We equip assembly halls for makers of heavy machinery, and our lines need a driverless floor vehicle that carries closed loads of machined steel parts from station to station.
We expect to put about 50 a year into service.

1. Carry 3 t: two EN 13698-1 pallets (1,200 x 800 mm) of 1.5 t each, with dense steel parts up to 280 mm high on them. A fork truck changes the load a few times a week.
2. Move ahead, sideways and round on the spot. Laden speed at least 0.4 m/s ahead and 0.1 m/s sideways.
3. Stay within 2,200 mm width, 2,500 mm length and 1,000 mm height, with any lifting gear hanging down.
4. Weigh no more than 2 t empty, so that hall cranes can lift it.
5. Put no more than 700 kg, standing, on any one wheel; the floors are coated. Cross sills 8 mm high.
6. Keep the load level where the floor falls 20 mm over the vehicle's length.
7. Sink no more than 3 mm while the load is set down.
8. Share aisles with people, to ISO 3691-4, and stop for them in every direction of travel.
9. Protect load, battery and controls to IP54 against dust and coolant mist, at 10 to 35 °C.
10. Run an 8-hour shift on 48 V, topping up at stations beside the track, and charge from a plug as well.
11. Allow routine service from outside with the load aboard. A dead vehicle must be movable without its own battery.
12. This is a premium product: uptime comes before price, but not at any price.
13. The maker is a fabrication and machine shop. It won't pay for press tools or injection moulds at this volume, and can't mill anything longer than 1 m.

---

**Eight wheels, because of the floor**

At the limits of the brief the laden vehicle weighs 5 t. On four wheels that is 1,250 kg each; on eight it is 625 kg. So 700 kg a wheel rules out four large steered wheels, and four mecanum wheels too, whose narrow rollers would also mark the coating.

Eight wheels, each with its own steering motor, would be sixteen drives. I pair them instead: four units, each with two driven wheels 316 mm either side of a free vertical axis. A difference in wheel speed turns the unit, and equal speeds drive it. That takes eight motors, and every unit can face any way. The price is that steering depends on grip.

The outer corner of a tread sweeps a radius of 393 mm. With units at x = ±431 and y = ±600, that leaves 8 mm to the centre spine and 17 mm to bulkheads and battery bay. The bay, 380 mm wide, lies across the middle.

**Fitting two drives between two wheels**

Gearbox and motor are 295 mm long together, and the plates that hold the axles are 366 mm apart inside. Two drives can't lie in line, so one lies ahead of the axle and one behind. A 16B-1 chain links each to its wheel, 13 teeth to 16. With the 50:1 gearbox that gives 61.5:1.

At 3,000 rpm the wheel turns at 48.8 rpm, or 0.51 m/s on a 200 mm tread. Rated wheel torque is 2.39 x 61.5 x 0.9 = 132 N m. I size with 4.72 t laden. Rolling at 3% takes 1.4 kN and a start at 0.5 m/s² takes 2.4 kN, so each wheel needs about 47 N m. Turning a standing unit scrubs two treads 132 mm wide: 2 x 0.6 x 5.8 kN x 0.132 / 4 = 0.23 kN m. The pair gives 2 x 1.32 kN x 0.316 m = 0.83 kN m.

The gearbox sees 108 N m of its rated 140. At the 200 N m peak the chain pulls 200 / 0.065 = 3.1 kN, against a breaking load of 60 kN. The gearbox's output bearings must take that pull 42 mm ahead of its face, which its supplier has to confirm. The spring brakes give 2.5 x 61.5 = 154 N m a wheel, which stops the laden vehicle at 0.27 g.

Each wheel runs on two taper roller bearings on a fixed 42CrMo4 stub axle, with the wheel's centre between them. 5.9 kN at 114 mm from the plate bends the 45 mm section to 75 MPa. The tread is hard rubber, 16 mm thick, cured onto the hub in a simple mould.

**Level while moving, firm while standing**

Setting down 3 t adds 7.4 kN a corner. Steel springs that give only 3 mm need 2.5 kN/mm, and still don't level anything. So each unit gets a hydraulic cylinder, 50 bore and 40 stroke, with an accumulator behind a holding valve. The valve is open to travel and shut at a stop, so the frame then stands on locked oil. A corner weighs 11.6 kN with its wheels, and even all of that is only 59 bar on 1,963 mm²; the relief is at 160 bar.

The frame can sink 11 mm and rise 29 mm. A rocker shares each unit's load between its wheels; its ±3.5° is 39 mm from wheel to wheel.

The rod shouldn't take side load, so two chromed 40 mm columns guide each lift block. I size them with the frame fully raised: 4 kN of peak traction at the floor, 222 mm below the column's root, gives 0.44 kN m a column.

Unlimited steering needs a slip ring for current and a swivel for oil, both on the axis of a crossed-roller slewing ring. Under it the leads are clamped to the turret, held again on the wheel carrier, and flex only in the loop between.

**A frame that is never milled**

At 2,273 mm the frame is too long for the mill. It is laser-cut and folded S235 with sawn tube and flat, welded; threads that need its accuracy are tapped afterwards through jigs. The slewing rings need flat seats, so each sits in a 400 mm pad, milled alone from 25.4 mm plate and bolted on. The wheel carrier is also screwed and dowelled, as welding would pull its pivot bores out of line. Besides jigs and the tread's mould, the design needs an extrusion die for the bumper carriers and steel-rule dies for the gaskets.

**The load stands on the wheels**

A load bed welded into the deck would put 3 t through the frame and bury the battery. I make a separate closed box that rests on rubber on the four pads, right above the wheel units. Two folded channels, 200 x 80 x 4.76, carry the pallets. Each pallet runner puts 2.45 kN on each channel, and the two outboard of the pad's middle give 1.03 kN m there, or 63 MPa. Rubber mats, stops and lashing eyes hold the pallets.

Both ends open for the forks. A hinged door needs room in the aisle, and latches load a gasket unevenly. With a few load changes a week I accept a plain cover with 44 M8 screws; it hangs on hooks while they are out.

**Electrics, people and recovery**

Towers on both sides hold switchgear, controls and hydraulics behind gasketed covers. Power pack and valves share an oil-tight room.

Safety scanners look out at both ends and both sides, backed by four stop buttons and contact edges. The lifting eyes stand 63 mm beyond those edges, so sideways the scanners must do the work, and I hold that speed to 0.15 m/s. An outside 24 V supply releases all eight brakes with the battery dead.

**Order of work**

Weld and paint the frame; bolt on pads and slewing rings; hang turrets; build each carrier on the bench and slide it up onto its columns. Then come sensors, battery, switchgear, hydraulics and controls, each with its leads, and the box last. Switchgear, controls, pump and valves are serviced through the outside covers, chains and wheel bearings from below. For a new battery, slip ring or oil swivel the box is emptied, four M16 bolts come out and it is lifted off.

**Check against the brief**

- Payload and pallets: met. Goods can be 318 mm high when lifted over the door stops. Only very dense goods reach 3 t: 1.5 t at that height is 4.9 t/m³.
- Movement and speed: met by the drives, 0.51 m/s ahead and 0.15 m/s sideways. Steering on oily floors is to be tested.
- Size: met; 1,996 x 2,273 x 900 mm, and 929 mm high when raised.
- Mass: I began with an estimate of 1,500 kg, but the pieces add up to about 1,720 kg. That is within 2 t, and still to be weighed.
- Wheel load: 590 kg with both pallets. One pallet alone is worse, at 601 kg on the wheels under it. Met for centred loads, while the controller balances the cylinders. Goods lying 100 mm to one side on a lone pallet add 1,544 x 100 / 862 / 2 = 90 kg a wheel, so how far off centre they may lie has to be agreed with the buyer.
- Sills: met with the frame level; the floor sensors clear 21 mm, and 10 mm with all four corners fully down. With one end fully down and the other fully raised they would touch the floor, so the controller levels by raising the low corners only, and keeps all four within 12 mm of one another. The sensors then clear 15 mm, or 4 mm with the lowest corners fully down. That is too little for an 8 mm sill, so there no corner may sink more than 6 mm, which leaves 9 mm. Whether the sprung corners keep to both limits, also when braking, is to be tested. Climbing from rest takes 5.8 kN x 39 mm = 227 N m a wheel; a front wheel's own 132 N m and a rear wheel's push of 1.32 kN x 92 mm = 121 N m cover it, and the 200 N m peak takes care of rolling drag.
- Levelling: the stroke is enough, as a fall of 20 mm is 11 mm between the axles. But nothing in the model measures tilt yet; the vehicle controller needs an inclinometer.
- Sinking at a stop: I expect under 1 mm from the oil, plus the treads and the rubber under box and pallets; to be tested.
- ISO 3691-4: to be assessed, after one change. The end scanners' heads stand 192 to 231 mm above the floor, and can look over the standard's 200 mm test body lying there. They must hang head down, as the side scanners do.
- IP54, and heat in the closed cabinets at 35 °C: to be tested. The pump room is vented and the wheel bays are open; the units in them must be sealed by themselves, which the power pack's supplier has still to confirm.
- Shift: 48 V x 200 Ah = 9.6 kWh, or 1.2 kW on average. Steady driving takes 0.7 kW at the floor before losses and controls, so it depends on topping up; to be tested. For that there is a charging pad on each side, and a plug socket on the left.
- Service with the load aboard: met for switchgear, controls, pump and valves. Missed for the wheel units: their open chains need tensioning and their bearings grease, both from below, over a pit. Before release each wheel bay must get a hatch in its side wall, clear of sill and charging pad, with the chain adjustment and grease nipples within reach of it. A hatch alone won't do: the adjusting screws sit 100 mm above the floor, behind the sill, and the nipples lower still, so both have to be moved or led up to it. The model still lacks these hatches and that access. A new battery, slip ring or oil swivel needs the box off.
- Recovery: the brakes can be released without the battery; the force to tow the vehicle against its gearboxes is to be tested. The wheel units have no trail, so a pull won't swing them into line; a means to turn and hold them without power has still to be designed.
- Tooling: met; no press tools or injection moulds, and the longest milled piece is the 400 mm pad. Cost: not costed. Uptime: not shown. Prices and expected failure rates of the bought units have to be gathered for both.

design.py (build123d, millimetres) builds the pieces and their assembly, and ends with product, the parts list, where each made piece names the folder of its shop programs. Its other words: bodies: what moves as one, the first standing still; joins: how the copies of a body hold; joints: a tree, each at 0 in the pose drawn; stops: copies that meet at the end of a range; couples: gears, screws, belts and cables; rolls: how it runs on the floor; cables: drawn only; order: each copy with the way it comes from, and how far; show: about six seconds of the product at work; along: threaded on before the wire is fixed; carries: the load of its use; yearly: how many are made in a year; spec: the ratings, loads, sizes and flows of such a product; drives: what moves each axis; tools: tool points with their payload. Part 1 of 5:

FILE: design.py
"""Flexible assembly line AGV for 3 t: a welded U frame with a sealed load box, on four twin-wheel units that steer by
the difference of their wheel speeds and stand on hydraulic suspension. X runs across the vehicle, Y along it."""

import math

from build123d import *


# ---------------------------------------------------------------- stock
THIN, SHEET, WALL, PLATE = 2.28, 3.42, 4.76, 6.35  # sheet gauges
SKIN = THIN  # roof and sides of the box
DECK_T, GUSSET_T, HEAVY, PAD_T = 7.94, 9.53, 19.05, 25.4  # plate gauges
RUBBER_T = 6
FOAM_T, GASKET_T, SQUEEZE = 3, 2, 0.3  # gaskets free and fitted; what rubber gives in a hole
SPACERS = {5: (5.3, 10), 6: (6.4, 11), 8: (8.4, 13)}  # steel rings on which the screws clamp, bonded into the gasket
BUSH_D, SERVICE_BUSH_D, EDGE_BUSH_D, TWIN = 16, 36, 12, 7  # holes for cable bushes; two leads in one bush lie 7 off its middle
M12_PLUG, M12_PLUG_L, PLUG_BUSH_D, GRIP = 15, 40, 25, 0.96  # IEC 61076-2-101 plug; the hole for its bush, and a bush's bore against what it grips
BUSHES = {"service": (SERVICE_BUSH_D, 8, {7: -TWIN, 5: TWIN}), 5: (BUSH_D, 8, {5: 0}), 6: (BUSH_D, 13, {6: 0}), 7: (BUSH_D, 8, {7: 0}),
          "charge": (SERVICE_BUSH_D, 8, {11: -TWIN, 5: TWIN}), 9: (BUSH_D, 8, {9: 0}),
          "edge": (EDGE_BUSH_D, 15, {5: 0}), "blank": (BUSH_D, 8, {}), "plug": (PLUG_BUSH_D, 8, {round(GRIP * M12_PLUG, 1): 0})}  # hole, length, and the leads that each grips
BEND_R = {SHEET: 3.5, WALL: 5, PLATE: 8}  # inside radius for each gauge
PITCH = {3: 0.5, 4: 0.7, 5: 0.8, 6: 1, 8: 1.25, 10: 1.5, 12: 1.75, 16: 2, 24: 3}  # ISO 261 coarse
CLEAR = {3: 3.4, 4: 4.5, 5: 5.5, 6: 6.6, 8: 9, 10: 11, 12: 13.5}  # ISO 273 medium
SINK = 2.24  # ISO 10642 head, in screw diameters
LEAD_IN = 0.5
PRESS, RUN, SLIDE = 0.07, 0.05, 0.1  # on the diameter: interference, running and sliding play
PORT_D, PORT_PITCH, PORT_DEEP, PORT_STUD, PORT_HEX, OIL_WAY = 13.16, 1.337, 12, 11, 19, 6  # ISO 1179 port and stud end G1/4


def grid(xs, ys):
    return [(x, y) for y in ys for x in xs]


def row(count, pitch):
    return [(k - (count - 1) / 2) * pitch for k in range(count)]


def polar(radius, angle):
    return radius * math.cos(math.radians(angle)), radius * math.sin(math.radians(angle))


def circle_of(count, diameter, first=0):
    return [polar(diameter / 2, first + 360 * k / count) for k in range(count)]


def both(size):
    return -size, size


# ---------------------------------------------------------------- frame
HALF_W, SIDE_X, TOWER_X = 873, 863, 751  # outside of the posts, outside and inside of the towers
BELLY_Z, DECK_Z, POST_Z, TOWER_Z = 46, 244, 614, 629
BAY_Y, UNIT_Y, END_Y = 190, 600, 1010  # battery bay, wheel units, bulkheads
UNIT_X = 431
RAIL_W, RAIL_H, RAIL_WALL, RAIL_Z = 120, 40, 4, 73
SPINE_W, SPINE_H, SPINE_WALL = 60, 120, 4
FACE_Y = END_Y + PLATE
NOSE_Y = FACE_Y + RAIL_W
RAIL_TOP = RAIL_Z + RAIL_H
UNDER_DECK = DECK_Z - DECK_T
INSIDE_X = SIDE_X - WALL
CABINET_X = TOWER_X + WALL
FLOOR_Z = BELLY_Z + PLATE
BAY_INSIDE = BAY_Y - PLATE
HALF_BAY = END_Y - UNIT_Y
SILL_T = HALF_W - SIDE_X
GUSSET_X0, GUSSET_X1, GUSSET_L = 707, 889, 210
OPENING_Y, OPENING_Z, OPENING_W, OPENING_H = 480, 440, 530, 300  # doorways of the tower cabinets
OPENING_LAP = 20
SIDE_SCREWS = grid(row(5, (OPENING_W + OPENING_LAP) / 4), both((OPENING_H + OPENING_LAP) / 2)) + grid(both((OPENING_W + OPENING_LAP) / 2), [0])
HATCH_W = 320  # middle doorways: isolator, fuses and contactors on the left; signal hub and brake release on the right
HATCH_SCREWS = grid(row(3, (HATCH_W + OPENING_LAP) / 2), both((OPENING_H + OPENING_LAP) / 2)) + grid(both((HATCH_W + OPENING_LAP) / 2), [0])
CORNER_Y, CORNER_Z, CORNER_W, CORNER_H = 890, 500, 160, 180  # doorways of the corner junctions
CORNER_SCREWS = grid(both((CORNER_W + OPENING_LAP) / 2), both((CORNER_H + OPENING_LAP) / 2))
APRON_W = 410  # the bulkhead comes down to the belly between the chains of each wheel unit
BELLY_COVER_X, BELLY_COVER, BELLY_DRAIN = 387, (100, 60), (84, 16)  # a cover under the right of the battery bay
BELLY_SCREWS = grid(both(42), both(22))
RIM_X = 650  # the plates that close the lid's seat at both ends
RIM_SCREW_X, LID_W, LID_L = RIM_X + OPENING_LAP / 2, 2 * (RIM_X + OPENING_LAP), 420
LID_SCREWS = grid(row(9, 160), both(198)) + grid(both(RIM_SCREW_X), [0])

# ---------------------------------------------------------------- corner posts
POST_W = HALF_W - TOWER_X
POST_X = TOWER_X + POST_W / 2
STEP_Z, STEP_BACK = 245, 45  # the foot stands behind the field of the end scanner
WINDOW_OUT = 52  # from the middle of the post, outward
NICHE_Z0, NICHE_Z1, NICHE_IN = 288, 406, -51
NICHE_Y, LIDAR_PLUG = FACE_Y + 9, 6
EYE_Z0, EYE_Z1, SLIT_X0, SLIT_X1, SLIT_DEEP = 502, 553, -32, -8, 45  # L-shaped window of the upright scanner
EYE_Y, EYE_Z = NOSE_Y - 30, (EYE_Z0 + EYE_Z1) / 2
EYE_SCREWS, EYE_PLUG = grid(both(16), [0]), 32
LIDAR_Z, LIDAR_OUT, LIDAR_LEAD_Z = (NICHE_Z0 + NICHE_Z1) / 2, 52, 362
LIDAR_SCREWS = [(-42, 47), (42, -47)]
STOP_Y, PANEL_HOLE = FACE_Y + 40, 22.3  # IEC 60947-5-1 hole for 22 mm controls
ANTENNA_Y, ANTENNA_Z = FACE_Y + 55, 265

# ---------------------------------------------------------------- ends
SERVICE_X, SERVICE_W, SERVICE_H, SERVICE_DEEP = 391, 414, 132, 55
SERVICE_Z = RAIL_TOP + SERVICE_H / 2
SERVICE_SCREWS = [(x, z + 3) for x, z in grid(both(185), both(44))]
SERVICE_WINDOW, SERVICE_GASKET = (340, 100), (390, 116)
DRAIN_W, DRAIN_H = 340, 3
BOARD_W, BOARD_H, BOARD_T, BOARD_R, BOARD_PLUG_Y, STANDOFF_H = 120, 70, 1.6, 3, 12, 10
BOARD_SCREWS = grid(both(55), both(30))
LAMP_X, LAMP_Z = 678, 180
SERVICE_LEAD = (572, 192)
SCANNER_W, SCANNER_Z, SCANNER_ROOM, SCANNER_OUT, BRACKET_L = 96, 134, 100, 80, 110  # its axis stands ahead of covers, lamps and posts, for a view of 180 degrees
SCANNER_STUDS, BRACKET_SCREWS = both(26), grid(both(38), [210])
SCANNER_LEAD_Z, SCANNER_PLUG = 168, 47
SENSOR_L, SENSOR_Z, SENSOR_Y, SIDE_SENSOR_X = 266, 21, NOSE_Y - 35, 830
SENSOR_SCREWS, SENSOR_GRIP, SENSOR_LEAD, RAIL_LEAD_X, RAIL_LEAD_Y = both(115), 8, 80, 230, FACE_Y + 35

# ---------------------------------------------------------------- sides
CARRIER_T, EDGE_OUT, EDGE_H = 18, 44, 38
SLOT_NECK, SLOT_WIDE, SLOT_LIP, SLOT_DEEP = 14, 22, 3, 9  # groove for the foot of the contact edge
EDGE_SCREWS, EDGE_LEAD_Y = row(6, 360), 120
EDGE_Z = RAIL_Z + RAIL_H / 2
HOIST_Y, HOIST_Z, HOIST_OUT = 830, 307, 81
BOSS_D, BOSS_SPIGOT, BOSS_COLLAR, BOSS_THREAD = 60, 50, 90, 42
SWITCH_Z = 489
SWITCH_AT, RELEASE_AT = grid(both(110), [SWITCH_Z - OPENING_Z])  # on the hatches
CHARGER_Z, CHARGER_H, CHARGER_T, CHARGER_L = 192, 132, 21, 260
CHARGER_Y, CHARGER_GLAND = 480, -90  # so far along that it shades the side scanner no more than the window's edge does
CHARGER_SCREWS, CHARGER_GRIP = grid(both(116), both(32)), 11
RECESS_X, RECESS_Z, RECESS_W = 797, RAIL_TOP + SCANNER_ROOM / 2, 340  # the niche of each side scanner and its window
SIDE_SCANNER_X, SIDE_SCANNER_Z = 845, RAIL_TOP + SCANNER_ROOM  # it hangs head down, and looks out between contact edge and hoist links
SIDE_LEAD_Z = SIDE_SCANNER_Z - (SCANNER_LEAD_Z - SCANNER_Z)
INLET_Y, INLET_Z, INLET_D, INLET_L = 90, 176, 32, 24  # charging socket on the left, brake supply on the right
ROOF_X = 748  # the lip of the tower's roof
STRIP_Y, STRIP_W, STRIP_H, STRIP_T, STRIP_BEVEL = 950, 80, 370, 4, 60  # the strips stand 1 proud of the lip, and leave the box 3 a side
STRIP_TAPER = STRIP_T * math.tan(math.radians(STRIP_BEVEL))
STRIP_Z, STRIP_SCREWS = TOWER_Z - STRIP_H / 2, grid(both(28), both(160))

# ---------------------------------------------------------------- load box
BOX_W, BOX_H, BOX_Z = 1488, 650, 250
PAD_TOP = DECK_Z + PAD_T
BOX_FLOOR_Z, BOX_TOP = PAD_TOP + RUBBER_T, BOX_Z + BOX_H  # the floor rests on the wheel pads, level with the sill of its doorway
BOX_L = 2140  # between the flanges
BAR_W, BAR_T = 30, 10
COVER_XS, COVER_ZS = row(16, 98), row(8, 90)
COVER_SCREWS = grid(COVER_XS, both(COVER_ZS[-1])) + grid(both(COVER_XS[-1]), COVER_ZS[1:-1])
BOX_MID = BOX_Z + BOX_H / 2
BOX_INSIDE, BOX_SOLE = BOX_W - 2 * SKIN, BOX_FLOOR_Z + SHEET
SKID_W, SKID_H, SKID_L, MAT_W = 200, 80, BOX_L - 40, 180  # two rubber-faced channels bear the load; the slip rings stand in them
PALLET_L, PALLET_W, PALLET_RUNNERS, PALLET_PLAY = 1200, 800, row(3, 350), 15  # two EN 13698-1 pallets of 1.5 t, the 1200 side across, one from each end
PALLET_Y = SKID_L / 2 - PALLET_PLAY - PALLET_W / 2
LOAD_STOP_H, LOAD_X, LASHING_D = SKID_H + RUBBER_T + 30, PALLET_L / 2 + PALLET_PLAY, 30  # stops at the doorways and the sides
BACK_STOP_Y, BACK_STOP_W, BACK_STOP_H = PALLET_Y - PALLET_W / 2 - PALLET_PLAY, 160, 60  # a pallet that just clears the stop at the doorway meets this one
BEARER_W, BEARER_H, BEARER_WALL, BEARER_L = 60, 40, 2.5, 2 * UNIT_X - SKID_W  # from rail to rail under each runner of a pallet
BEARER_YS = [y + v for y in both(PALLET_Y) for v in PALLET_RUNNERS]
RIB_YS, RIB_H, RIB_T = row(3, PALLET_Y), 40, 6  # the outer ribs stand at the pallets' middle blocks
TUNNEL_W, TUNNEL_YS = 180, (235, 700)  # openings of the floor under the channels
RUNNER_X, RUNNER_W, RUNNER_L = 120, 60, 240  # rubber on each wheel pad, under the legs of the channel
BOX_FOOT_D, BOX_FOOT_SOLE, BOX_FOOT_CONE, BOX_SOCKET, BOX_WASHER = 80, 50, 20, 36, (17, 45, 6)  # four cones lead the box in, 15 a side
BOX_BOLTS = grid(both((BOX_W - BOX_FOOT_D) / 2), both(STRIP_Y))
BOX_FOOT_BORE, BOX_NUT_W, BOX_NUT_T = 20, 50, 20  # the bolts go in from inside the box, into blocks under the deck
LIFTING_THREAD = 22  # M12 for DIN 580 eye bolts, which lift the empty box
LIFTING_SPOTS = grid(both((BOX_INSIDE - RIB_H) / 2), both(RIB_YS[-1] + (RIB_T + RIB_H) / 2))
HOOK_X, HOOK_Z, HOOK_H, HOOK_GAP, HOOK_LIP, HOOK_PLAY = 704, 800, 25, 15, 10, 0.3  # a cover hangs on two hooks while its screws are out

# ---------------------------------------------------------------- wheel unit: steering, all
PAD_D, PAD_BORE, SEAT_DEEP = 400, 142, 5
RING_OD, RING_ID, RING_H, RING_SPLIT, RING_STEP = 295, 160, 35, 228, 1  # crossed-roller ring, RU228 pattern
RING_BOLTS, INNER_BOLTS = circle_of(12, 270, 15), circle_of(12, 184, 15)
TURRET_BOLTS = [(x, y) for x, y in INNER_BOLTS if abs(y) > 40]  # the columns cover the other four
RING_TOP = DECK_Z + SEAT_DEEP
TURRET_TOP = RING_TOP - RING_H - RING_STEP
TURRET_T, TURRET_RIM, TURRET_HUB, TURRET_PILOT = 20, 10, 216, 4
TURRET_Z = TURRET_TOP - TURRET_T
LEAD_SLOT_W, LEAD_SLOT_Y0, LEAD_SLOT_Y1 = 26, 57, 108
GUARD_W, GUARD_Y0, GUARD_Y1, GUARD_SCREWS, GUARD_THREAD = 108, 74, 212, grid(both(44), [86]), 10  # a plate between the teeth and the leads
LOOP_FEET, LOOP_LEADS = grid([0], both(23)), {8: 8.5, 6: -8.5, 4: -0.5}  # clamps at both ends of each free loop: their screws, and each lead's diameter and place
TURRET_CLAMP_Y, TURRET_CLAMP_DROP, CARRIER_CLAMP_X = GUARD_Y1 - 10, 10, 6
SLIP_L, SLIP_BORE, SLIP_FLANGE, SLIP_GRIP, SLIP_THREAD, DOG_PLAY = 100, 50, 170, 6, 12, 0.6
SLIP_SCREWS, SLIP_GLANDS, SLIP_GLAND_Z, SLIP_PLUG = circle_of(4, 156, 45), {"power": -25, "signal": 25}, 30, 95
MODULE, TURRET_TEETH, ENCODER_TEETH, BACKLASH = 3, 96, 18, 0.2
ENCODER_R, ENCODER_ANGLE, ENCODER_EARS, ENCODER_H = MODULE * (TURRET_TEETH + ENCODER_TEETH) / 2, 15, both(36), 25
ENCODER_AT = polar(ENCODER_R, ENCODER_ANGLE - 90)
ENCODER_SCREWS = [(ENCODER_AT[0] + x, ENCODER_AT[1] + y) for x, y in (polar(e, ENCODER_ANGLE) for e in ENCODER_EARS)]
ENCODER_WAY, ENCODER_NOTCH, ENCODER_PLUG, ENCODER_THREAD = 18, (92, 66), 24, 9  # hole in the pad for its plug; its room in the deck
PAD_BOLTS, PAD_CLAMPS = circle_of(8, 350, ENCODER_ANGLE + 22.5), circle_of(4, 370, ENCODER_ANGLE + 45)  # the clamp holes hold it on the mill
GEAR_W, GEAR_HUB, GEAR_HUB_H, GEAR_BORE, GEAR_PIN, GEAR_Z = 8, 20, 8, 6, 2, TURRET_TOP - TURRET_RIM - 1
# Leads and hoses cross the deck under the box, side by side: (kind, side of the unit), from the battery bay outward
LANE_Y, LANE_Z, LANE_PITCH, LANE_SLOT, LEAD_D = 306, 262, 16, 24, {"power": 11, "signal": 8, "oil": 8, "encoder": 5}
LANES = dict(zip((("power", 1), ("power", -1), ("encoder", -1), ("oil", -1), ("signal", -1), ("oil", 1), ("encoder", 1), ("signal", 1)), row(8, LANE_PITCH)))
LANE_TOWER = {"power": -1, "oil": -1, "signal": 1, "encoder": 1}  # on the left, all power leads take the front slot and all hoses the rear one
LANE_SPAN, CLAMP_X, CLAMP_FEET = 7 * LANE_PITCH, 100, grid([0], (-76, 44))

# ---------------------------------------------------------------- wheel unit: suspension and rocker, all
STROKE, SINKING = 40, 11  # the frame sinks 11, which leaves the floor sensors 10 clear, and rises 29
ROCK = 3.5  # degrees each way: 39 between the wheels of a unit, nearly twice the highest step that the floor sensors clear
CYLINDER_D, CYLINDER_H, CYLINDER_BORE, CYLINDER_SHUT, CYLINDER_PILOT, CYLINDER_NECK = 76, 80, 50, 104, 24, 16
CYLINDER_SCREWS = circle_of(4, 63, 45)
ROD_Z = TURRET_Z - CYLINDER_SHUT - SINKING
RISER_L, SWIVEL_D, SWIVEL_FLAT, SWIVEL_PORT, HOSE_END_L = 70, 40, 16, 54, 46  # the swivel rides on the cylinder, and its housing floats in rubber
SWIVEL_Z = TURRET_Z + CYLINDER_NECK + RISER_L
COLUMNS, COLUMN_D, COLUMN_L, COLUMN_COLLAR, COLUMN_COLLAR_H, COLUMN_FILLET = grid(both(75), [0]), 40, 145, 64, 8, 3
CHROME = 0.02  # hard chrome on the guide of a column
COLUMN_GROUND = COLUMN_D - RUN - 2 * CHROME  # before plating
SPIGOT_D, SPIGOT_L, SPIGOT_SEAT, COLUMN_THREAD = 30, 5, 5.5, 24  # an M16 screw draws the collar against the turret
COLUMN_HOLE, COLUMN_SINK, COLUMN_RECESS = 17.5, 33.6, 42  # ISO 10642 M16
GUIDE_OD, GUIDE_L, GUIDE_ZS, WIPER_OD, WIPER_H = 44, 50, (2, 58), 50, 5  # ISO 3547 wrapped bushes, two on each column
BLOCK_X, BLOCK_Y, BLOCK_Z, BLOCK_H, BLOCK_FLAT, BLOCK_TIP = 128, 66, 52, 114, 32, 18
POCKET_D, POCKET_DEEP, ROD_WELL, ROD_SINK = CYLINDER_D + 2, 66, 50, 13
PIN_D, PIN_L, PIN_FLANGE, PIN_FLANGE_T, PIN_SCREWS = 30, 45, 60, 6, grid(both(22.5), [0])
PIVOT_OD, PIVOT_L, PIVOT_FLANGE, FLANGE_T = 34, 24, 42, 2  # ISO 3547 flanged bush
BEAM_Y, BEAM_Z, BEAM_H = BLOCK_Y + FLANGE_T + 0.4, 50, 86
BEAM_SCREWS, BEAM_THREAD, BEAM_DOWELS, DOWEL_D, DOWEL_L = (-37, 25), 20, (-18, 11), 6, 20  # in each end, above and below the axle
STOP_X, STOP_D, STOP_SPIGOT, STOP_SPIGOT_L, REBATE_X = 120, 30, 20, 16, 101  # the stops hold the rocker when the vehicle is hoisted

# ---------------------------------------------------------------- wheel unit: wheels and drives
WHEEL_R, WHEEL_X, TREAD_W, TREAD_EDGE = 100, 316, 132, 9
STOP_DROP = WHEEL_R - BEAM_Z - STOP_D / 2
REBATE_Z = WHEEL_R + STOP_X * math.sin(math.radians(ROCK)) - STOP_DROP * math.cos(math.radians(ROCK)) + STOP_D / 2
CHAIN_X, CHAIN_P, ROLLER_D, TOOTH_W, SEAT_R, TOOTH_H = 225, 25.4, 15.88, 16, 8.1, 7.5  # ISO 606 chain 16B-1
WHEEL_TEETH, DRIVE_TEETH, SPAN_LINKS, MOTOR_Y = 16, 13, 6, 145.5  # 26 links close on these centres
GEAR_RATIO, MOTOR_NM, MOTOR_RPM, EFFICIENCY = 50, 2.39, 3000, 0.9
RATIO = GEAR_RATIO * WHEEL_TEETH / DRIVE_TEETH
CHEEK_X, CHEEK_H, CHEEK_BACK, CHEEK_FRONT, NIPPLE_D = 183, 100, 96, 202, 6
CHEEK_OUT = CHEEK_X + HEAVY
GEARBOX_L, GEARBOX_PILOT, GEARBOX_PILOT_L, GEARBOX_SHAFT, GEARBOX_SHOULDER = 115, 60, 3, 22, 14  # size 90 planetary with a round face
TAKE_UP, SHAFT_WAY, ACCESS_D = 7, 44, 11  # the slots take up 2% of the chain; a key reaches the gearbox screws through the sprocket
GEARBOX_D, JACK_X, JACK_L = 90, 165, 50  # a jack screw behind each gearbox takes the chain's pull
GEARBOX_SCREWS, MOTOR_SCREWS, GEARBOX_WASHER = circle_of(4, 70, 45), circle_of(4, 90, 45), (6.4, 12, 1.6)
MOTOR_X, MOTOR_FLANGE, MOTOR_PILOT, MOTOR_SHAFT = CHEEK_X - GEARBOX_L, 10, 70, 19  # 80 flange servo
MOTOR_PLUGS = (-90, -165, -135)  # power, encoder and brake release, behind the flange
KEY_W, KEY_TOP = 6, 13.8  # DIN 6885 keyway for a 22 shaft
DRIVE_HUB_D, DRIVE_HUB_L, KEY_SCREW_AT = 40, CHAIN_X - TOOTH_W / 2 - CHEEK_X - GEARBOX_SHOULDER, -7
DRIVER_X, DRIVER_SCREWS, DRIVER_PLUGS, SHELF_X = 118, [(-40, -42), (40, 42)], (25, 8, -9, -26), 50
DRIVER_Y, SHELF_ZS, SHELF_THREAD = CHEEK_FRONT + PLATE, both(38), 12
SHELF_SCREWS = grid([DRIVER_X - CHEEK_X - HEAVY / 2], SHELF_ZS)
CARRIER_CLAMP_Z = DRIVER_PLUGS[0] - LOOP_LEADS[8]
CARRIER_CLAMP_TAPS = [(DRIVER_X - CARRIER_CLAMP_X, CARRIER_CLAMP_Z + v) for _, v in LOOP_FEET]
BEARING_ID, BEARING_OD, BEARING_W, CUP_W = 45, 75, 20, 15.5  # ISO 355 taper roller bearing 32009 X
CUP_SEAT, JOURNAL = BEARING_OD - 0.04, BEARING_ID - 0.02  # P7, as the cups turn with the wheel; g6, so that the nut can set the cones
BEARING_XS, SEAL_X, SEAL_D, CAP_X = (268, 328), 239, 55, 356
SEAL_W, SEAL_LEAD_D, SEAL_LEAD_L = 8, 51, 6  # ISO 6194 lip seal and its lead-in on the axle; the lip faces out of the hub and lets spent grease pass
NUT_D, NUT_PITCH, NUT_H, RELIEF_D, RELIEF_W = 40, 1.5, 9, 37.6, 3  # ISO 2982 locknut KM8
HUB_X, HUB_D, NOSE_D, HUB_BORE, HUB_DISH = CHAIN_X + TOOTH_W / 2, 168, 104, 66, 144
HUB_BOLTS, HUB_THREAD = circle_of(6, 90), 18
CAP_SCREWS, CAP_THREAD, CAP_T, CAP_PILOT, CAP_H = circle_of(3, 90), 11, 4, 7, 12
O_RING_D, O_RING_CORD, O_RING_AT, O_GROOVE_W = 72, 2, -3.5, 2.65
TREAD_0, TREAD_1 = WHEEL_X - TREAD_W / 2 - HUB_X, WHEEL_X + TREAD_W / 2 - HUB_X

# ---------------------------------------------------------------- battery bay and cabinets, all
BATTERY_L, BATTERY_W, BATTERY_H, FOOT_T = 1200, 260, 186, 4  # 57 l: sixteen cells of 174 x 54 x 204 lie on edge in a row of 864, and the relays beyond
BATTERY_SCREWS, POLE_L = grid(both(BATTERY_L / 2 + 13), both(BATTERY_W / 2 - 12)), 16
BATTERY_POLES = {"socket": (-INLET_Y, INLET_Z), "minus": (-30, 135), "pads": (72, 135), "plus": (96, 100)}  # at its left end: y and z
BATTERY_PLUG = (45, 200)  # wake-up on the left, CAN on the right
DUCT_L, DUCT_H, DUCT_W, DUCT_WALL, DUCT_Z = BATTERY_L, 100, 37, 2, 180  # all leads that cross the bay lie in two ducts beside the battery
DUCT_SCREWS = grid(row(4, 360), [0])
CROSS_Z, CHARGE_BUSH = 211, (770, 115)  # where the leads of the end scanners and of the charging pads pass the walls of the bay
GEAR_PANEL, GEAR_PANEL_SCREWS, GEAR_FOOT_T = (300, 280), grid(both(138), both(128)), 5  # behind each hatch
GEAR_X = CABINET_X + PLATE  # an M5 x 10 through a foot ends 1.35 short of the wall
SWITCHGEAR = {  # side, places on the panel, feet
    "Isolator": (-1, [SWITCH_AT], grid([0], both(60))), "Main fuse": (-1, [(20, 112)], grid(both(62), [0])),
    "Contactor": (-1, [(98, 30), (22, 30)], grid([0], both(42))), "Precharge relay": (-1, [(-44, 30)], grid([0], both(49))),
    "Bus block": (-1, [(50, -85)], grid(both(64), [36])), "Charge relay": (-1, [(-92, -76)], [(-8, -44), (8, 44)]),
    "Switch block": (1, [SWITCH_AT], grid([0], both(33))), "Brake release": (1, [RELEASE_AT], grid([0], both(33))),
    "Signal hub": (1, [(0, 0)], grid(both(18), [-124]) + grid(both(54), [124]))}
GEAR_SCREWS = {s: [(x + u, y + v) for side, spots, feet in SWITCHGEAR.values() if side == s for x, y in spots for u, v in feet] for s in (-1, 1)}
PANEL_W, PANEL_H, EAR_T = 500, 270, 4
PANEL_SCREWS, PANEL_GRID = grid(both(238), both(110)), grid(row(7, 60), both(55)) + grid(both(180), both(120))
PANEL_X = CABINET_X + WALL
DEVICE_Y, DEVICE_ROW, DEVICE_EARS, DEVICE_PLUGS, PLUG_OUT = OPENING_Y - 60, 55, grid(both(120), [0]), row(4, 24), 17
CHOPPER_Y = OPENING_Y + 180
SOCKET_PITCH = 36  # the sockets of hub and junctions face the doorway, with 21 between the nuts of their plugs
JUNCTION_T, JUNCTION_EARS, JUNCTION_ROWS = 24, grid([0], both(79)), row(4, SOCKET_PITCH)
DECK_LEAD = (795, 980)
ANTENNA_LEAD_X = PANEL_X + PLUG_OUT
POST_LEADS = [(POST_X, LIDAR_LEAD_Z), (HALF_W - SHEET - EYE_PLUG, EYE_Z), (POST_X, 535)]  # lidar, upright scanner, stop button

# ---------------------------------------------------------------- pump room, the rear cabinet of the left tower
ROOM_X, ROOM_END = (CABINET_X + INSIDE_X) / 2, 770  # welded oil-tight: below its doorway it holds 2.7 l, more than all the oil
CONDUIT_D, CONDUIT_WALL, CONDUIT_L, CONDUIT_Z = 30, 2, 600, 598  # takes the leads of the rear corner through the room
ROOM_LEADS = {"pump": (842, 342), "valve supply": (776, 335), "valve control": (776, 310)}  # |x| and z of the bushes, all above the oil
LEAK_Z, LEAK_STUD, OIL_SQUEEZE = DECK_Z + 14, 12, 2.6  # the hose grommet lies below the oil, and is pressed in by 12% of its wall
VALVE_AT, VALVE_T, VALVE_GRIP, VALVE_BOLTS = (93, 0), 60, 55, grid(both(92), both(26))
PACK_AT, PACK_FEET = (-105, -90), [(-130, 155), (12, 155), (152, -32)]
VALVE_SCREWS, PACK_SCREWS = ([(x + u, y + v) for u, v in spots] for (x, y), spots in ((VALVE_AT, VALVE_BOLTS), (PACK_AT, PACK_FEET)))
VENTS, VENT = grid([-195], row(9, 22)), (100, 6)  # slots of its cover, before the tank and its level mark

# ---------------------------------------------------------------- turned outlines: (diameter, station, chamfer); a negative chamfer is a radius
FILLET, CENTRE_D = 1, 6  # shoulders that carry bending; 60 degree centre hole
BOSS = [(0, 0), (BOSS_SPIGOT, 0, 1), (BOSS_SPIGOT, WALL), (BOSS_D, WALL, 1), (BOSS_D, SIDE_X - TOWER_X), (BOSS_COLLAR, SIDE_X - TOWER_X), (BOSS_COLLAR, POST_W, 1), (0, POST_W)]
TURRET_OD = MODULE * (TURRET_TEETH + 2)
TURRET = [(CYLINDER_PILOT, 0, LEAD_IN), (TURRET_HUB, 0, 1), (TURRET_HUB, TURRET_T - TURRET_RIM), (TURRET_OD, TURRET_T - TURRET_RIM),
          (TURRET_OD, TURRET_T), (RING_ID - RUN, TURRET_T), (RING_ID - RUN, TURRET_T + TURRET_PILOT, LEAD_IN), (CYLINDER_PILOT, TURRET_T + TURRET_PILOT, LEAD_IN)]
COLUMN_BORE, COLUMN_DRILLED = 16 - PITCH[16], COLUMN_THREAD + 3 * PITCH[16]
COLUMN_TIP = COLUMN_DRILLED + COLUMN_BORE / 2 * math.tan(math.radians(20))
COLUMN = [(0, -COLUMN_L), (COLUMN_GROUND, -COLUMN_L, 2), (COLUMN_GROUND, -COLUMN_COLLAR_H, -COLUMN_FILLET), (COLUMN_COLLAR, -COLUMN_COLLAR_H), (COLUMN_COLLAR, 0, LEAD_IN),
          (SPIGOT_D - RUN, 0), (SPIGOT_D - RUN, SPIGOT_L, LEAD_IN), (16, SPIGOT_L), (16, SPIGOT_L - COLUMN_THREAD), (COLUMN_BORE, SPIGOT_L - COLUMN_THREAD),
          (COLUMN_BORE, SPIGOT_L - COLUMN_DRILLED), (0, SPIGOT_L - COLUMN_TIP)]
BOX_FOOT_H, BOX_FOOT_TIP = BOX_FLOOR_Z - DECK_Z, 7
BOX_FOOT = [(BOX_FOOT_BORE, -BOX_FOOT_TIP), (24, -BOX_FOOT_TIP), (BOX_SOCKET - 4, 0), (BOX_FOOT_SOLE, 0), (BOX_FOOT_D, BOX_FOOT_CONE), (BOX_FOOT_D, BOX_FOOT_H, 3),
            (BOX_FOOT_BORE, BOX_FOOT_H)]
STOP_HALF = BEAM_Y - 0.2
STOP_END = [(STOP_D, STOP_HALF, LEAD_IN), (STOP_SPIGOT - SLIDE, STOP_HALF), (STOP_SPIGOT - SLIDE, STOP_HALF + STOP_SPIGOT_L, 1), (0, STOP_HALF + STOP_SPIGOT_L)]
ROCKER_STOP = [(d, -z, *edge) for d, z, *edge in STOP_END[::-1]] + STOP_END
PIN = [(0, -PIN_L), (PIN_D - RUN, -PIN_L, 1), (PIN_D - RUN, 0, -FILLET), (PIN_FLANGE, 0), (PIN_FLANGE, PIN_FLANGE_T, LEAD_IN), (0, PIN_FLANGE_T)]
AXLE_ROOT, AXLE_SHOULDER, AXLE_NUT = -HEAVY + 1, BEARING_XS[0] - CHEEK_OUT, BEARING_XS[1] + BEARING_W - CHEEK_OUT
CENTRE_DEEP = CENTRE_D / 2 / math.tan(math.radians(30))
AXLE_0, AXLE_1, COLLAR_D, COLLAR_L = -32, 158, 68, 7
PLUG_D, PLUG_L, GREASE_D, GREASE_IN, GREASE_OUT, GREASE_END = 16, 12, 4, -HEAVY / 2, 95, 100  # grease way to the bearings
GREASE_BORE, GREASE_GROOVE, PLUG_THREAD = PLUG_D - PITCH[PLUG_D], BEARING_ID - 2, PLUG_L + 2 * PITCH[PLUG_D]
GREASE_TIP = GREASE_END + GREASE_BORE / 2 * math.tan(math.radians(20))
AXLE = [(0, GREASE_TIP), (GREASE_BORE, GREASE_END), (GREASE_BORE, AXLE_0 + PLUG_THREAD), (PLUG_D, AXLE_0 + PLUG_THREAD), (PLUG_D, AXLE_0),
        (NUT_D, AXLE_0, 1.2), (NUT_D, AXLE_ROOT - RELIEF_W), (RELIEF_D, AXLE_ROOT - RELIEF_W), (RELIEF_D, AXLE_ROOT),
        (BEARING_ID + PRESS, AXLE_ROOT, 1), (BEARING_ID + PRESS, GREASE_IN - RELIEF_W / 2), (GREASE_GROOVE, GREASE_IN - RELIEF_W / 2),
        (GREASE_GROOVE, GREASE_IN + RELIEF_W / 2), (BEARING_ID + PRESS, GREASE_IN + RELIEF_W / 2),
        (BEARING_ID + PRESS, 0, -FILLET), (COLLAR_D, 0, LEAD_IN), (COLLAR_D, COLLAR_L, LEAD_IN), (SEAL_D, COLLAR_L, -FILLET),
        (SEAL_D, AXLE_SHOULDER - SEAL_LEAD_L), (SEAL_LEAD_D, AXLE_SHOULDER),
        (JOURNAL, AXLE_SHOULDER, -FILLET), (JOURNAL, AXLE_NUT - RELIEF_W, 1), (RELIEF_D, AXLE_NUT - RELIEF_W),
        (RELIEF_D, AXLE_NUT), (NUT_D, AXLE_NUT), (NUT_D, AXLE_1, 1.2), (CENTRE_D, AXLE_1), (0, AXLE_1 - CENTRE_DEEP)]
HUB_SEATS, HUB_FACE = (BEARING_XS[0] + BEARING_W - HUB_X, BEARING_XS[1] - HUB_X), CAP_X - HUB_X
HUB = [(CUP_SEAT, 0, 1), (NOSE_D, 0, LEAD_IN), (NOSE_D, TREAD_0), (HUB_D, TREAD_0), (HUB_D, TREAD_1), (HUB_DISH, TREAD_1, 2), (HUB_DISH, HUB_FACE),
       (CUP_SEAT, HUB_FACE, 1), (CUP_SEAT, HUB_SEATS[1]), (HUB_BORE, HUB_SEATS[1]), (HUB_BORE, HUB_SEATS[0]), (CUP_SEAT, HUB_SEATS[0])]
CAP_BORE, CAP_DOME = 62, 72
CAP = [(0, CAP_H - CAP_T), (CAP_BORE, CAP_H - CAP_T), (CAP_BORE, -CAP_PILOT, LEAD_IN), (CUP_SEAT - RUN, -CAP_PILOT, LEAD_IN),
       (CUP_SEAT - RUN, O_RING_AT - O_GROOVE_W / 2), (O_RING_D, O_RING_AT - O_GROOVE_W / 2), (O_RING_D, O_RING_AT + O_GROOVE_W / 2),
       (CUP_SEAT - RUN, O_RING_AT + O_GROOVE_W / 2), (CUP_SEAT - RUN, 0), (NOSE_D, 0), (NOSE_D, CAP_T, LEAD_IN), (CAP_DOME, CAP_T), (CAP_DOME, CAP_H, 2), (0, CAP_H)]


def pitch_radius(teeth):
    return CHAIN_P / 2 / math.sin(math.pi / teeth)


def tip_radius(teeth):
    return round(pitch_radius(teeth) * math.cos(math.pi / teeth) + TOOTH_H, 1)


def sprocket_rim(teeth):
    """Both flanks narrow toward the tips, to lead the chain on."""
    tip = 2 * tip_radius(teeth)
    return [(tip - 12, 0), (tip, 2), (tip, TOOTH_W - 2), (tip - 12, TOOTH_W)]


SPROCKET_BORE, SPROCKET_PILOT = SEAL_D + 3, 4
WHEEL_SPROCKET = [(SPROCKET_BORE, 0, LEAD_IN), *sprocket_rim(WHEEL_TEETH), (CUP_SEAT - RUN, TOOTH_W), (CUP_SEAT - RUN, TOOTH_W + SPROCKET_PILOT, LEAD_IN),
                  (SPROCKET_BORE, TOOTH_W + SPROCKET_PILOT, LEAD_IN)]
DRIVE_SPROCKET = [(GEARBOX_SHAFT, -DRIVE_HUB_L, LEAD_IN), (DRIVE_HUB_D, -DRIVE_HUB_L, 1), (DRIVE_HUB_D, 0), *sprocket_rim(DRIVE_TEETH), (GEARBOX_SHAFT, TOOTH_W, LEAD_IN)]
GEAR_OD = MODULE * (ENCODER_TEETH + 2)
ENCODER_GEAR = [(GEAR_BORE, 0), (GEAR_OD, 0), (GEAR_OD, GEAR_W), (GEAR_HUB, GEAR_W), (GEAR_HUB, GEAR_W + GEAR_HUB_H, LEAD_IN), (GEAR_BORE, GEAR_W + GEAR_HUB_H, LEAD_IN)]


# ================================================================ features
UPRIGHT = Plane((0, 0, 0), (-1, 0, 0), (0, 1, 0))  # across the vehicle, facing +Y
CUT = Mode.SUBTRACT


def holes(spots, diameter):
    with Locations(*spots):
        Circle(diameter / 2, mode=CUT)


def window(x0, x1, y0, y1, radius=2):
    with Locations(((x0 + x1) / 2, (y0 + y1) / 2)):
        RectangleRounded(abs(x1 - x0), abs(y1 - y0), radius, mode=CUT)


def rod(diameter, z0, z1, spots=((0, 0),), plane=Plane.XY, mode=Mode.ADD):
    with Locations(*(plane * Pos(x, y, (z0 + z1) / 2) for x, y in spots)):
        Cylinder(diameter / 2, abs(z1 - z0), mode=mode)


def drill(diameter, z0, z1, spots=((0, 0),), plane=Plane.XY):
    rod(diameter, z0, z1, spots, plane, CUT)


def taper(d0, d1, z0, z1, spots=((0, 0),), plane=Plane.XY):
    """A countersink or a lead-in: d0 at z0, d1 at z1 above it."""
    with Locations(*(plane * Pos(x, y, (z0 + z1) / 2) for x, y in spots)):
        Cone(d0 / 2, d1 / 2, z1 - z0, mode=CUT)


def lead_in(diameter, z, way, spots=((0, 0),), plane=Plane.XY, depth=LEAD_IN):
    """Chamfers the mouth of a bore that opens toward way (1 or -1) at z."""
    if way > 0:
        taper(diameter, diameter + 2 * depth, z - depth, z, spots, plane)
    else:
        taper(diameter + 2 * depth, diameter, z, z + depth, spots, plane)


def countersink(size, z, way, spots, plane=Plane.XY):
    lead_in(CLEAR[size], z, way, spots, plane, (SINK * size - CLEAR[size]) / 2)


def blind_tap(size, z, way, deep, spots=((0, 0),), plane=Plane.XY):
    """A thread that runs from z toward way (1 or -1), with three pitches of drilled hole under it."""
    drill(size, z, z + way * deep, spots, plane)
    drill(round(size - PITCH[size] + 0.01, 1), z, z + way * (deep + 3 * PITCH[size]), spots, plane)


def block(x0, x1, y0, y1, z0, z1, radius=0, mode=Mode.ADD):
    with BuildSketch(Plane.XY.offset(z0)) as plan:
        with Locations(((x0 + x1) / 2, (y0 + y1) / 2)):
            RectangleRounded(x1 - x0, y1 - y0, radius) if radius else Rectangle(x1 - x0, y1 - y0)
    extrude(plan.sketch, z1 - z0, mode=mode)


def chamfered(rows):
    """The corners (radius, station) of a turned outline, with its chamfers; a rounded corner keeps its radius."""
    points, out = [Vector(r[0] / 2, r[1]) for r in rows], []
    for k, (here, spec) in enumerate(zip(points, rows)):
        beside = points[k - 1], points[(k + 1) % len(points)]
        if len(spec) > 2 and spec[2] > 0:
            out += [tuple(here + (p - here).normalized() * spec[2])[:2] for p in beside]
        else:
            out.append((here.X, here.Y, *(-c for c in spec[2:])))
    return out


def half_section(rows):
    return outline(chamfered(rows), Plane.XZ)


def outline(corners, plane=Plane.XY):
    """A polygon; a corner's third number is its radius."""
    with BuildSketch(plane) as shape:
        Polygon(*(c[:2] for c in corners), align=None)
        for x, y, radius in (c for c in corners if len(c) > 2):
            fillet(shape.vertices().sort_by_distance((x, y, 0))[0], radius)
    return shape.sketch


def folded(path, gauge, plane):
    """The section of a sheet with square bends. The metal lies to the left of the path."""
    points = [Vector(*p) for p in path]
    ways = [(b - a).normalized() for a, b in zip(points, points[1:])]
    lefts = [Vector(-w.Y, w.X) * gauge for w in ways]
    near, far = [tuple(points[0])[:2]], [tuple(points[0] + lefts[0])[:2]]
    for k, p in enumerate(points[1:-1]):
        radii = (BEND_R[gauge] + gauge, BEND_R[gauge])[::1 if ways[k].cross(ways[k + 1]).Z > 0 else -1]
        near.append((p.X, p.Y, radii[0]))
        far.append((*tuple(p + lefts[k] + lefts[k + 1])[:2], radii[1]))
    return outline(near + [tuple(points[-1])[:2], tuple(points[-1] + lefts[-1])[:2]] + far[::-1], plane)


def involute_gear(teeth):
    """A spur gear with a tooth on +X, pressure angle 20 degrees."""
    pitch = MODULE * teeth / 2
    base, root, tip = pitch * math.cos(math.radians(20)), pitch - 1.25 * MODULE, pitch + MODULE
    roll = lambda r: math.tan(math.acos(min(base / r, 1))) - math.acos(min(base / r, 1))
    half = lambda r: math.degrees((math.pi * MODULE / 2 - BACKLASH) / (2 * pitch) + roll(pitch) - roll(r))
    start, step = max(base, root), 360 / teeth
    flank = (start, (2 * start + tip) / 3, tip)
    with BuildSketch() as gear:
        with BuildLine():
            for a in (k * step for k in range(teeth)):
                for side in (-1, 1):
                    ThreePointArc(*(polar(r, a + side * half(r)) for r in flank))
                    if root < start:
                        Line(polar(root, a + side * half(root)), polar(start, a + side * half(start)))
                ThreePointArc(*(polar(tip, a + side * half(tip)) for side in (-1, 0, 1)))
                ThreePointArc(polar(root, a + half(root)), polar(root, a + step / 2), polar(root, a + step - half(root)))
        make_face()
    return gear.sketch


def tooth_flank(teeth, reach, offset=0):
    """The +X flank of an ISO 606 tooth gap on +Y, out to the radius reach and offset into the gap: its centre, foot and top."""
    seating, flank = 135 - 90 / teeth, 0.15 * ROLLER_D * (teeth + 2)
    seat, way = Vector(0, pitch_radius(teeth)), Vector(polar(1, seating / 2 - 90))
    centre = seat + way * (SEAT_R + flank)
    spread = math.degrees(math.acos((reach**2 + centre.length**2 - (flank + offset)**2) / (2 * reach * centre.length)))
    return centre, seat + way * (SEAT_R - offset), centre.normalized().rotate(Axis.Z, spread) * reach


def sprocket_teeth(teeth):
    """A sprocket with a roller seat on +Y."""
    step, seat = 360 / teeth, Vector(0, pitch_radius(teeth))
    centre, foot, top = tooth_flank(teeth, tip_radius(teeth) + 0.5)
    middle = centre + ((foot + top) / 2 - centre).normalized() * (foot - centre).length
    other = lambda p: Vector(-p.X, p.Y)
    with BuildSketch() as wheel:
        with BuildLine():
            for k in range(teeth):
                turned = lambda *points: [p.rotate(Axis.Z, k * step) for p in points]
                ThreePointArc(*turned(other(top), other(middle), other(foot)))
                ThreePointArc(*turned(other(foot), seat - Vector(0, SEAT_R), foot))
                ThreePointArc(*turned(foot, middle, top))
                Line(*turned(top, other(top).rotate(Axis.Z, -step)))
        make_face()
    return wheel.sketch


# ================================================================ frame
DECK_TAPS = [p for p in LID_SCREWS if p[1] > 0] + [(CLAMP_X + u, LANE_Y + v) for u, v in CLAMP_FEET]


def make_deck_plate():
    with BuildPart() as deck:
        with BuildSketch():
            with Locations((0, (BAY_INSIDE + END_Y) / 2)):
                Rectangle(2 * INSIDE_X, END_Y - BAY_INSIDE)
            holes(DECK_TAPS, 5)
            holes(BOX_BOLTS[2:], BOX_SOCKET)
            with Locations(*grid(both(UNIT_X), [UNIT_Y])):
                Circle(RING_OD / 2 + 1, mode=CUT)
                holes(PAD_BOLTS, CLEAR[12])
                with Locations(polar(ENCODER_R - 11, ENCODER_ANGLE - 90)):
                    RectangleRounded(*ENCODER_NOTCH, 6, rotation=ENCODER_ANGLE, mode=CUT)
            holes(grid(both(DECK_LEAD[0]), [DECK_LEAD[1]]), BUSH_D)
        extrude(amount=DECK_T)
    return deck.part


def make_bay_rim():
    """Lies between the decks under an inner wall, so that the lid's gasket has a seat all round."""
    with BuildPart() as rim:
        block(RIM_X, CABINET_X, -BAY_INSIDE, BAY_INSIDE, 0, DECK_T)
        drill(5, 0, DECK_T, [(RIM_SCREW_X, 0)])
    return rim.part


def make_box_nut():
    with BuildPart() as nut:
        block(*both(BOX_NUT_W / 2), *both(BOX_NUT_W / 2), 0, BOX_NUT_T)
        drill(16, 0, BOX_NUT_T)
    return nut.part


TRAY_TAPS = {6: BATTERY_SCREWS, 4: grid(both(SIDE_SENSOR_X), SENSOR_SCREWS) + [(BELLY_COVER_X + u, v) for u, v in BELLY_SCREWS]}

DUCT_TAPS = [(x, DUCT_Z - BELLY_Z + v) for x, v in DUCT_SCREWS]


def make_battery_tray():
    high = UNDER_DECK - BELLY_Z
    with BuildPart() as tray:
        extrude(folded([(-BAY_Y, high), (-BAY_Y, 0), (BAY_Y, 0), (BAY_Y, high)], PLATE, Plane.YZ), INSIDE_X, both=True)
        drill(BUSH_D, -BAY_Y, BAY_Y, [(0, CROSS_Z - BELLY_Z)], Plane.XZ)
        drill(4, -BAY_Y, BAY_Y, DUCT_TAPS, Plane.XZ)
        for s in (-1, 1):
            drill(SERVICE_BUSH_D, 0, -s * BAY_Y, [(s * CHARGE_BUSH[0], CHARGE_BUSH[1] - BELLY_Z)], Plane.XZ)
        for size, spots in TRAY_TAPS.items():
            drill(size, 0, PLATE, spots)
        drill(BUSH_D, 0, PLATE, [(s * SIDE_SENSOR_X, -s * SENSOR_LEAD) for s in (-1, 1)])
        with BuildSketch():
            with Locations((BELLY_COVER_X, 0)):
                SlotOverall(*BELLY_DRAIN)
        extrude(amount=PLATE, mode=CUT)
    return tray.part


def make_drain_cover():
    """Bedded in flange sealant."""
    with BuildPart() as cover:
        with BuildSketch():
            RectangleRounded(*BELLY_COVER, 4)
            holes(BELLY_SCREWS, CLEAR[4])
        extrude(amount=SHEET)
        countersink(4, SHEET, 1, BELLY_SCREWS)
    return cover.part


BULKHEAD_TAPS = {5: BRACKET_SCREWS, 3: [(x + u, SERVICE_Z + v) for x in both(SERVICE_X) for u, v in BOARD_SCREWS]}
LAMP_SPOTS = grid(both(LAMP_X), [LAMP_Z])


def make_bulkhead():
    """Closes the whole section of the frame: the wheel bays and both towers. Its aprons shield the motors."""
    x0, x1 = UNIT_X - APRON_W / 2, UNIT_X + APRON_W / 2
    half = [(x0, RAIL_Z, 3), (x0, BELLY_Z, 2), (x1, BELLY_Z, 2), (x1, RAIL_Z, 3),
            (HALF_W, RAIL_Z), (HALF_W, POST_Z), (SIDE_X, POST_Z), (SIDE_X, TOWER_Z, BEND_R[WALL] + WALL), (TOWER_X, TOWER_Z), (TOWER_X, DECK_Z)]
    with BuildPart() as plate:
        with BuildSketch():
            add(outline(half + [(-c[0], *c[1:]) for c in half[::-1]]))
            for size, spots in BULKHEAD_TAPS.items():
                holes(spots, size)
            holes(LAMP_SPOTS, 20)
            holes([(ANTENNA_LEAD_X, ANTENNA_Z)] + [(s * x, z) for s in (-1, 1) for x, z in POST_LEADS[1:]], BUSH_D)
            holes([(0, SCANNER_LEAD_Z), *grid(both(POST_X), [LIDAR_LEAD_Z])], PLUG_BUSH_D)
            holes(grid(both(SERVICE_LEAD[0]), [SERVICE_LEAD[1]]), SERVICE_BUSH_D)
        extrude(amount=PLATE)
    return plate.part


SIDE_TAPS = [(y + u, OPENING_Z + v) for y in both(OPENING_Y) for u, v in SIDE_SCREWS] + [(CHARGER_Y + u, CHARGER_Z + v) for u, v in CHARGER_SCREWS]
SIDE_TAPS += [(u, OPENING_Z + v) for u, v in HATCH_SCREWS] + [(y + u, CORNER_Z + v) for y in both(CORNER_Y) for u, v in CORNER_SCREWS]


def make_side_wall():
    """The outer wall of a tower with its roof; below the deck it is the skirt of the wheel bays."""
    with BuildPart() as wall:
        extrude(folded([(0, BELLY_Z), (0, TOWER_Z), (ROOF_X - SIDE_X, TOWER_Z)], WALL, Plane.XZ), END_Y, both=True)
        with BuildSketch(Plane.YZ):
            with Locations(*grid(both(END_Y), [BELLY_Z])):
                RectangleRounded(2 * (END_Y - BAY_Y), 2 * (RAIL_Z - BELLY_Z), 5)
            with Locations(*grid(both(OPENING_Y), [OPENING_Z])):
                RectangleRounded(OPENING_W, OPENING_H, 15)
            with Locations((0, OPENING_Z)):
                RectangleRounded(HATCH_W, OPENING_H, 15)
            with Locations(*grid(both(CORNER_Y), [CORNER_Z])):
                RectangleRounded(CORNER_W, CORNER_H, 15)
            with Locations((0, RECESS_Z + 0.5)):
                RectangleRounded(RECESS_W, SCANNER_ROOM + 1, 8)
        extrude(amount=-WALL, mode=CUT)
        for y in both(STRIP_Y):
            block(ROOF_X - SIDE_X - 5, TOWER_X - SIDE_X, y - STRIP_W / 2 - 3, y + STRIP_W / 2 + 3, TOWER_Z - WALL, TOWER_Z, 2, CUT)
        for diameter, spots in ((5, SIDE_TAPS), (BOSS_D + 0.6, grid(both(HOIST_Y), [HOIST_Z])),
                                (34, [(CHARGER_Y + CHARGER_GLAND, CHARGER_Z)]), (EDGE_BUSH_D, [(EDGE_LEAD_Y, EDGE_Z)])):
            drill(diameter, -WALL, 0, spots, Plane.YZ)
    return wall.part


INNER_TAPS = {5: [(y + u, OPENING_Z + v) for y in both(OPENING_Y) for u, v in PANEL_SCREWS] + [(u, OPENING_Z + v) for u, v in GEAR_PANEL_SCREWS],
              4: [(y + u, STRIP_Z + v) for y in both(STRIP_Y) for u, v in STRIP_SCREWS] + [(y + u, CORNER_Z + v) for y in both(CORNER_Y) for u, v in JUNCTION_EARS]}


def make_inner_wall():
    with BuildPart() as wall:
        with BuildSketch():
            with Locations((0, (DECK_Z + TOWER_Z - WALL) / 2)):
                Rectangle(2 * END_Y, TOWER_Z - WALL - DECK_Z)
            for size, spots in INNER_TAPS.items():
                holes(spots, size)
            with Locations(*grid(both(LANE_Y), [LANE_Z])):
                SlotCenterToCenter(LANE_SPAN, LANE_SLOT, mode=CUT)
            holes(grid(both(HOIST_Y), [HOIST_Z]), BOSS_SPIGOT + 0.6)
        extrude(amount=WALL)
    return wall.part


def make_diaphragm():
    half, high = (INSIDE_X - CABINET_X) / 2, TOWER_Z - WALL - DECK_Z
    with BuildPart() as plate:
        with BuildSketch():
            with Locations((0, high / 2)):
                Rectangle(2 * half, high)
            chamfer(vertices(), 10)
            window(-half + 12, half - 12, 10, high - 20, 8)
        extrude(amount=WALL)
    return plate.part


def partition(spots, diameter):
    """Fills the section of the tower; its +X is outward."""
    half, high = (INSIDE_X - CABINET_X) / 2, TOWER_Z - WALL
    with BuildPart() as plate:
        with BuildSketch():
            add(outline([(-half, DECK_Z), (half, DECK_Z), (half, high, BEND_R[WALL] + 0.5), (-half, high)]))
            holes([(0, CONDUIT_Z)], CONDUIT_D + 0.4)
            holes(spots, diameter)
        extrude(amount=WALL)
    return plate.part


def make_partition():
    return partition([(x - ROOM_X, z) for x, z in ROOM_LEADS.values()], BUSH_D)


def make_end_partition():
    return partition([(0, LEAK_Z)], LEAK_STUD)


def make_conduit():
    return ring(CONDUIT_D - 2 * CONDUIT_WALL, CONDUIT_D, CONDUIT_L)


RECESS_SCREWS = grid(SCANNER_STUDS, [SIDE_SCANNER_X - RECESS_X])


def make_side_niche():
    """Floor, back and roof of a side scanner's recess; the walls of the battery tray close its ends."""
    half, deep = SCANNER_ROOM / 2 + SHEET, INSIDE_X - RECESS_X
    with BuildPart() as niche:
        extrude(folded([(-half, deep), (-half, 0), (half, 0), (half, deep)], SHEET, Plane.YZ), BAY_INSIDE, both=True)
        drill(PLUG_BUSH_D, 0, SHEET, [(0, SIDE_LEAD_Z - RECESS_Z)])
        drill(INLET_D + 0.3, 0, SHEET, [(INLET_Y, INLET_Z - RECESS_Z)])
        drill(CLEAR[4], -half, SHEET - half, RECESS_SCREWS, Plane.XZ)
    return niche.part


def tube(width, height, wall):
    with BuildSketch() as section:
        RectangleRounded(width, height, 2 * wall)
        RectangleRounded(width - 2 * wall, height - 2 * wall, wall, mode=CUT)
    return section.sketch


def make_spine():
    with BuildPart() as spine:
        extrude(tube(SPINE_W, SPINE_H, SPINE_WALL), HALF_BAY, both=True)
    return spine.part


RAIL_LINE, RAIL_LEAD_LINE = (y - FACE_Y - RAIL_W / 2 for y in (SENSOR_Y, RAIL_LEAD_Y))


def make_base_rail():
    with BuildPart() as rail:
        extrude(Plane.YZ * tube(RAIL_W, RAIL_H, RAIL_WALL), HALF_W, both=True)
        drill(4, -RAIL_H / 2, 0, grid(SENSOR_SCREWS, [RAIL_LINE]))
        drill(BUSH_D, -RAIL_H / 2, 0, grid(both(SENSOR_LEAD), [RAIL_LINE]))
        drill(BUSH_D, 0, RAIL_H / 2, grid(both(RAIL_LEAD_X), [RAIL_LEAD_LINE]))
    return rail.part


def make_corner_plate():
    """A gusset under each end of a rail; it ties rail, bulkhead and sill together."""
    wide = GUSSET_X1 - GUSSET_X0
    with BuildPart() as plate:
        extrude(outline([(0, 0, 3), (0, -RAIL_W - PLATE, 3), (wide - 45, -GUSSET_L, 5), (wide, -GUSSET_L, 5), (wide, 0, 3)]), GUSSET_T, dir=(0, 0, 1))
    return plate.part


def make_sill():
    with BuildPart() as sill:
        with BuildSketch():
            Rectangle(2 * END_Y, RAIL_H)
            holes(grid(EDGE_SCREWS, [0]), 5)
            holes([(EDGE_LEAD_Y, 0)], EDGE_BUSH_D)
        extrude(amount=SILL_T)
    return sill.part


def make_hoist_boss():
    with BuildPart() as boss:
        revolve(half_section(BOSS), Axis.Z)
        drill(24, POST_W - BOSS_THREAD, POST_W)
        drill(24 - PITCH[24], POST_W - BOSS_THREAD - 10, POST_W)
    return boss.part


def make_wheel_pad():
    """Seats the slewing ring and centres the slip ring. It is bolted onto the finished frame, and is stiff enough to draw the deck flat."""
    with BuildPart() as pad:
        with BuildSketch():
            Circle(PAD_D / 2)
            Circle(PAD_BORE / 2, mode=CUT)
            holes([ENCODER_AT], ENCODER_WAY)
            holes(PAD_CLAMPS, CLEAR[8])
            holes(PAD_BOLTS, 12)
            holes(RING_BOLTS, 10)
        extrude(amount=PAD_T)
        drill(RING_OD + SLIDE, 0, SEAT_DEEP)
        lead_in(RING_OD + SLIDE, 0, -1)
        lead_in(PAD_BORE, PAD_T, 1)
        blind_tap(4, 0, 1, ENCODER_THREAD, ENCODER_SCREWS)
        blind_tap(5, PAD_T, -1, SLIP_THREAD, SLIP_SCREWS)
    return pad.part


# ================================================================ corner posts and ends
def post_face(hand):
    """Lid, front and set-back foot of a post in one strip. Its outer side is toward +X times hand."""
    path = [(NOSE_Y - STEP_BACK, RAIL_TOP), (NOSE_Y - STEP_BACK, STEP_Z), (NOSE_Y, STEP_Z), (NOSE_Y, POST_Z), (FACE_Y, POST_Z)]
    with BuildPart() as face:
        extrude(folded([(y - FACE_Y, z) for y, z in path], SHEET, Plane.YZ), POST_W / 2, both=True)
        with BuildSketch(Plane.XZ.offset(-RAIL_W)):
            add(outline([(NICHE_IN, NICHE_Z0, 1), (WINDOW_OUT, NICHE_Z0, 1), (WINDOW_OUT, NICHE_Z1, 1), (NICHE_IN, NICHE_Z1, 1)]))
            add(outline([(SLIT_X0, EYE_Z0, 1), (WINDOW_OUT, EYE_Z0, 1), (WINDOW_OUT, EYE_Z1, 1), (SLIT_X1, EYE_Z1, 3), (SLIT_X1, POST_Z), (SLIT_X0, POST_Z)]))
        extrude(amount=SLIT_DEEP, mode=CUT)
        drill(PANEL_HOLE, POST_Z - SHEET, POST_Z, [(0, STOP_Y - FACE_Y)])
        if hand < 0:
            mirror(about=Plane.YZ, mode=Mode.REPLACE)
    return face.part


def make_right_post_face():
    return post_face(1)


def make_left_post_face():
    return post_face(-1)


def post_cheek(outer=False, antenna=False):
    front, foot, radius = RAIL_W - SHEET, RAIL_W - STEP_BACK - SHEET, BEND_R[SHEET]
    with BuildPart() as cheek:
        with BuildSketch():
            add(outline([(0, RAIL_TOP), (foot, RAIL_TOP), (foot, STEP_Z + SHEET, radius + SHEET - 0.5), (front, STEP_Z + SHEET, radius + 0.5),
                         (front, POST_Z - SHEET, radius + 0.5), (0, POST_Z - SHEET)]))
            if outer:  # the lidar looks along the side through this window
                window(22, front - 10, NICHE_Z0 + 14, NICHE_Z1 - 4)
                holes([(EYE_Y - FACE_Y + u, EYE_Z + v) for u, v in EYE_SCREWS], CLEAR[3])
            if antenna:
                holes([(ANTENNA_Y - FACE_Y, ANTENNA_Z)], 12)
        extrude(amount=SHEET)
    return cheek.part


def make_inner_cheek():
    return post_cheek()


def make_outer_cheek():
    return post_cheek(outer=True)


def make_antenna_cheek():
    return post_cheek(outer=True, antenna=True)
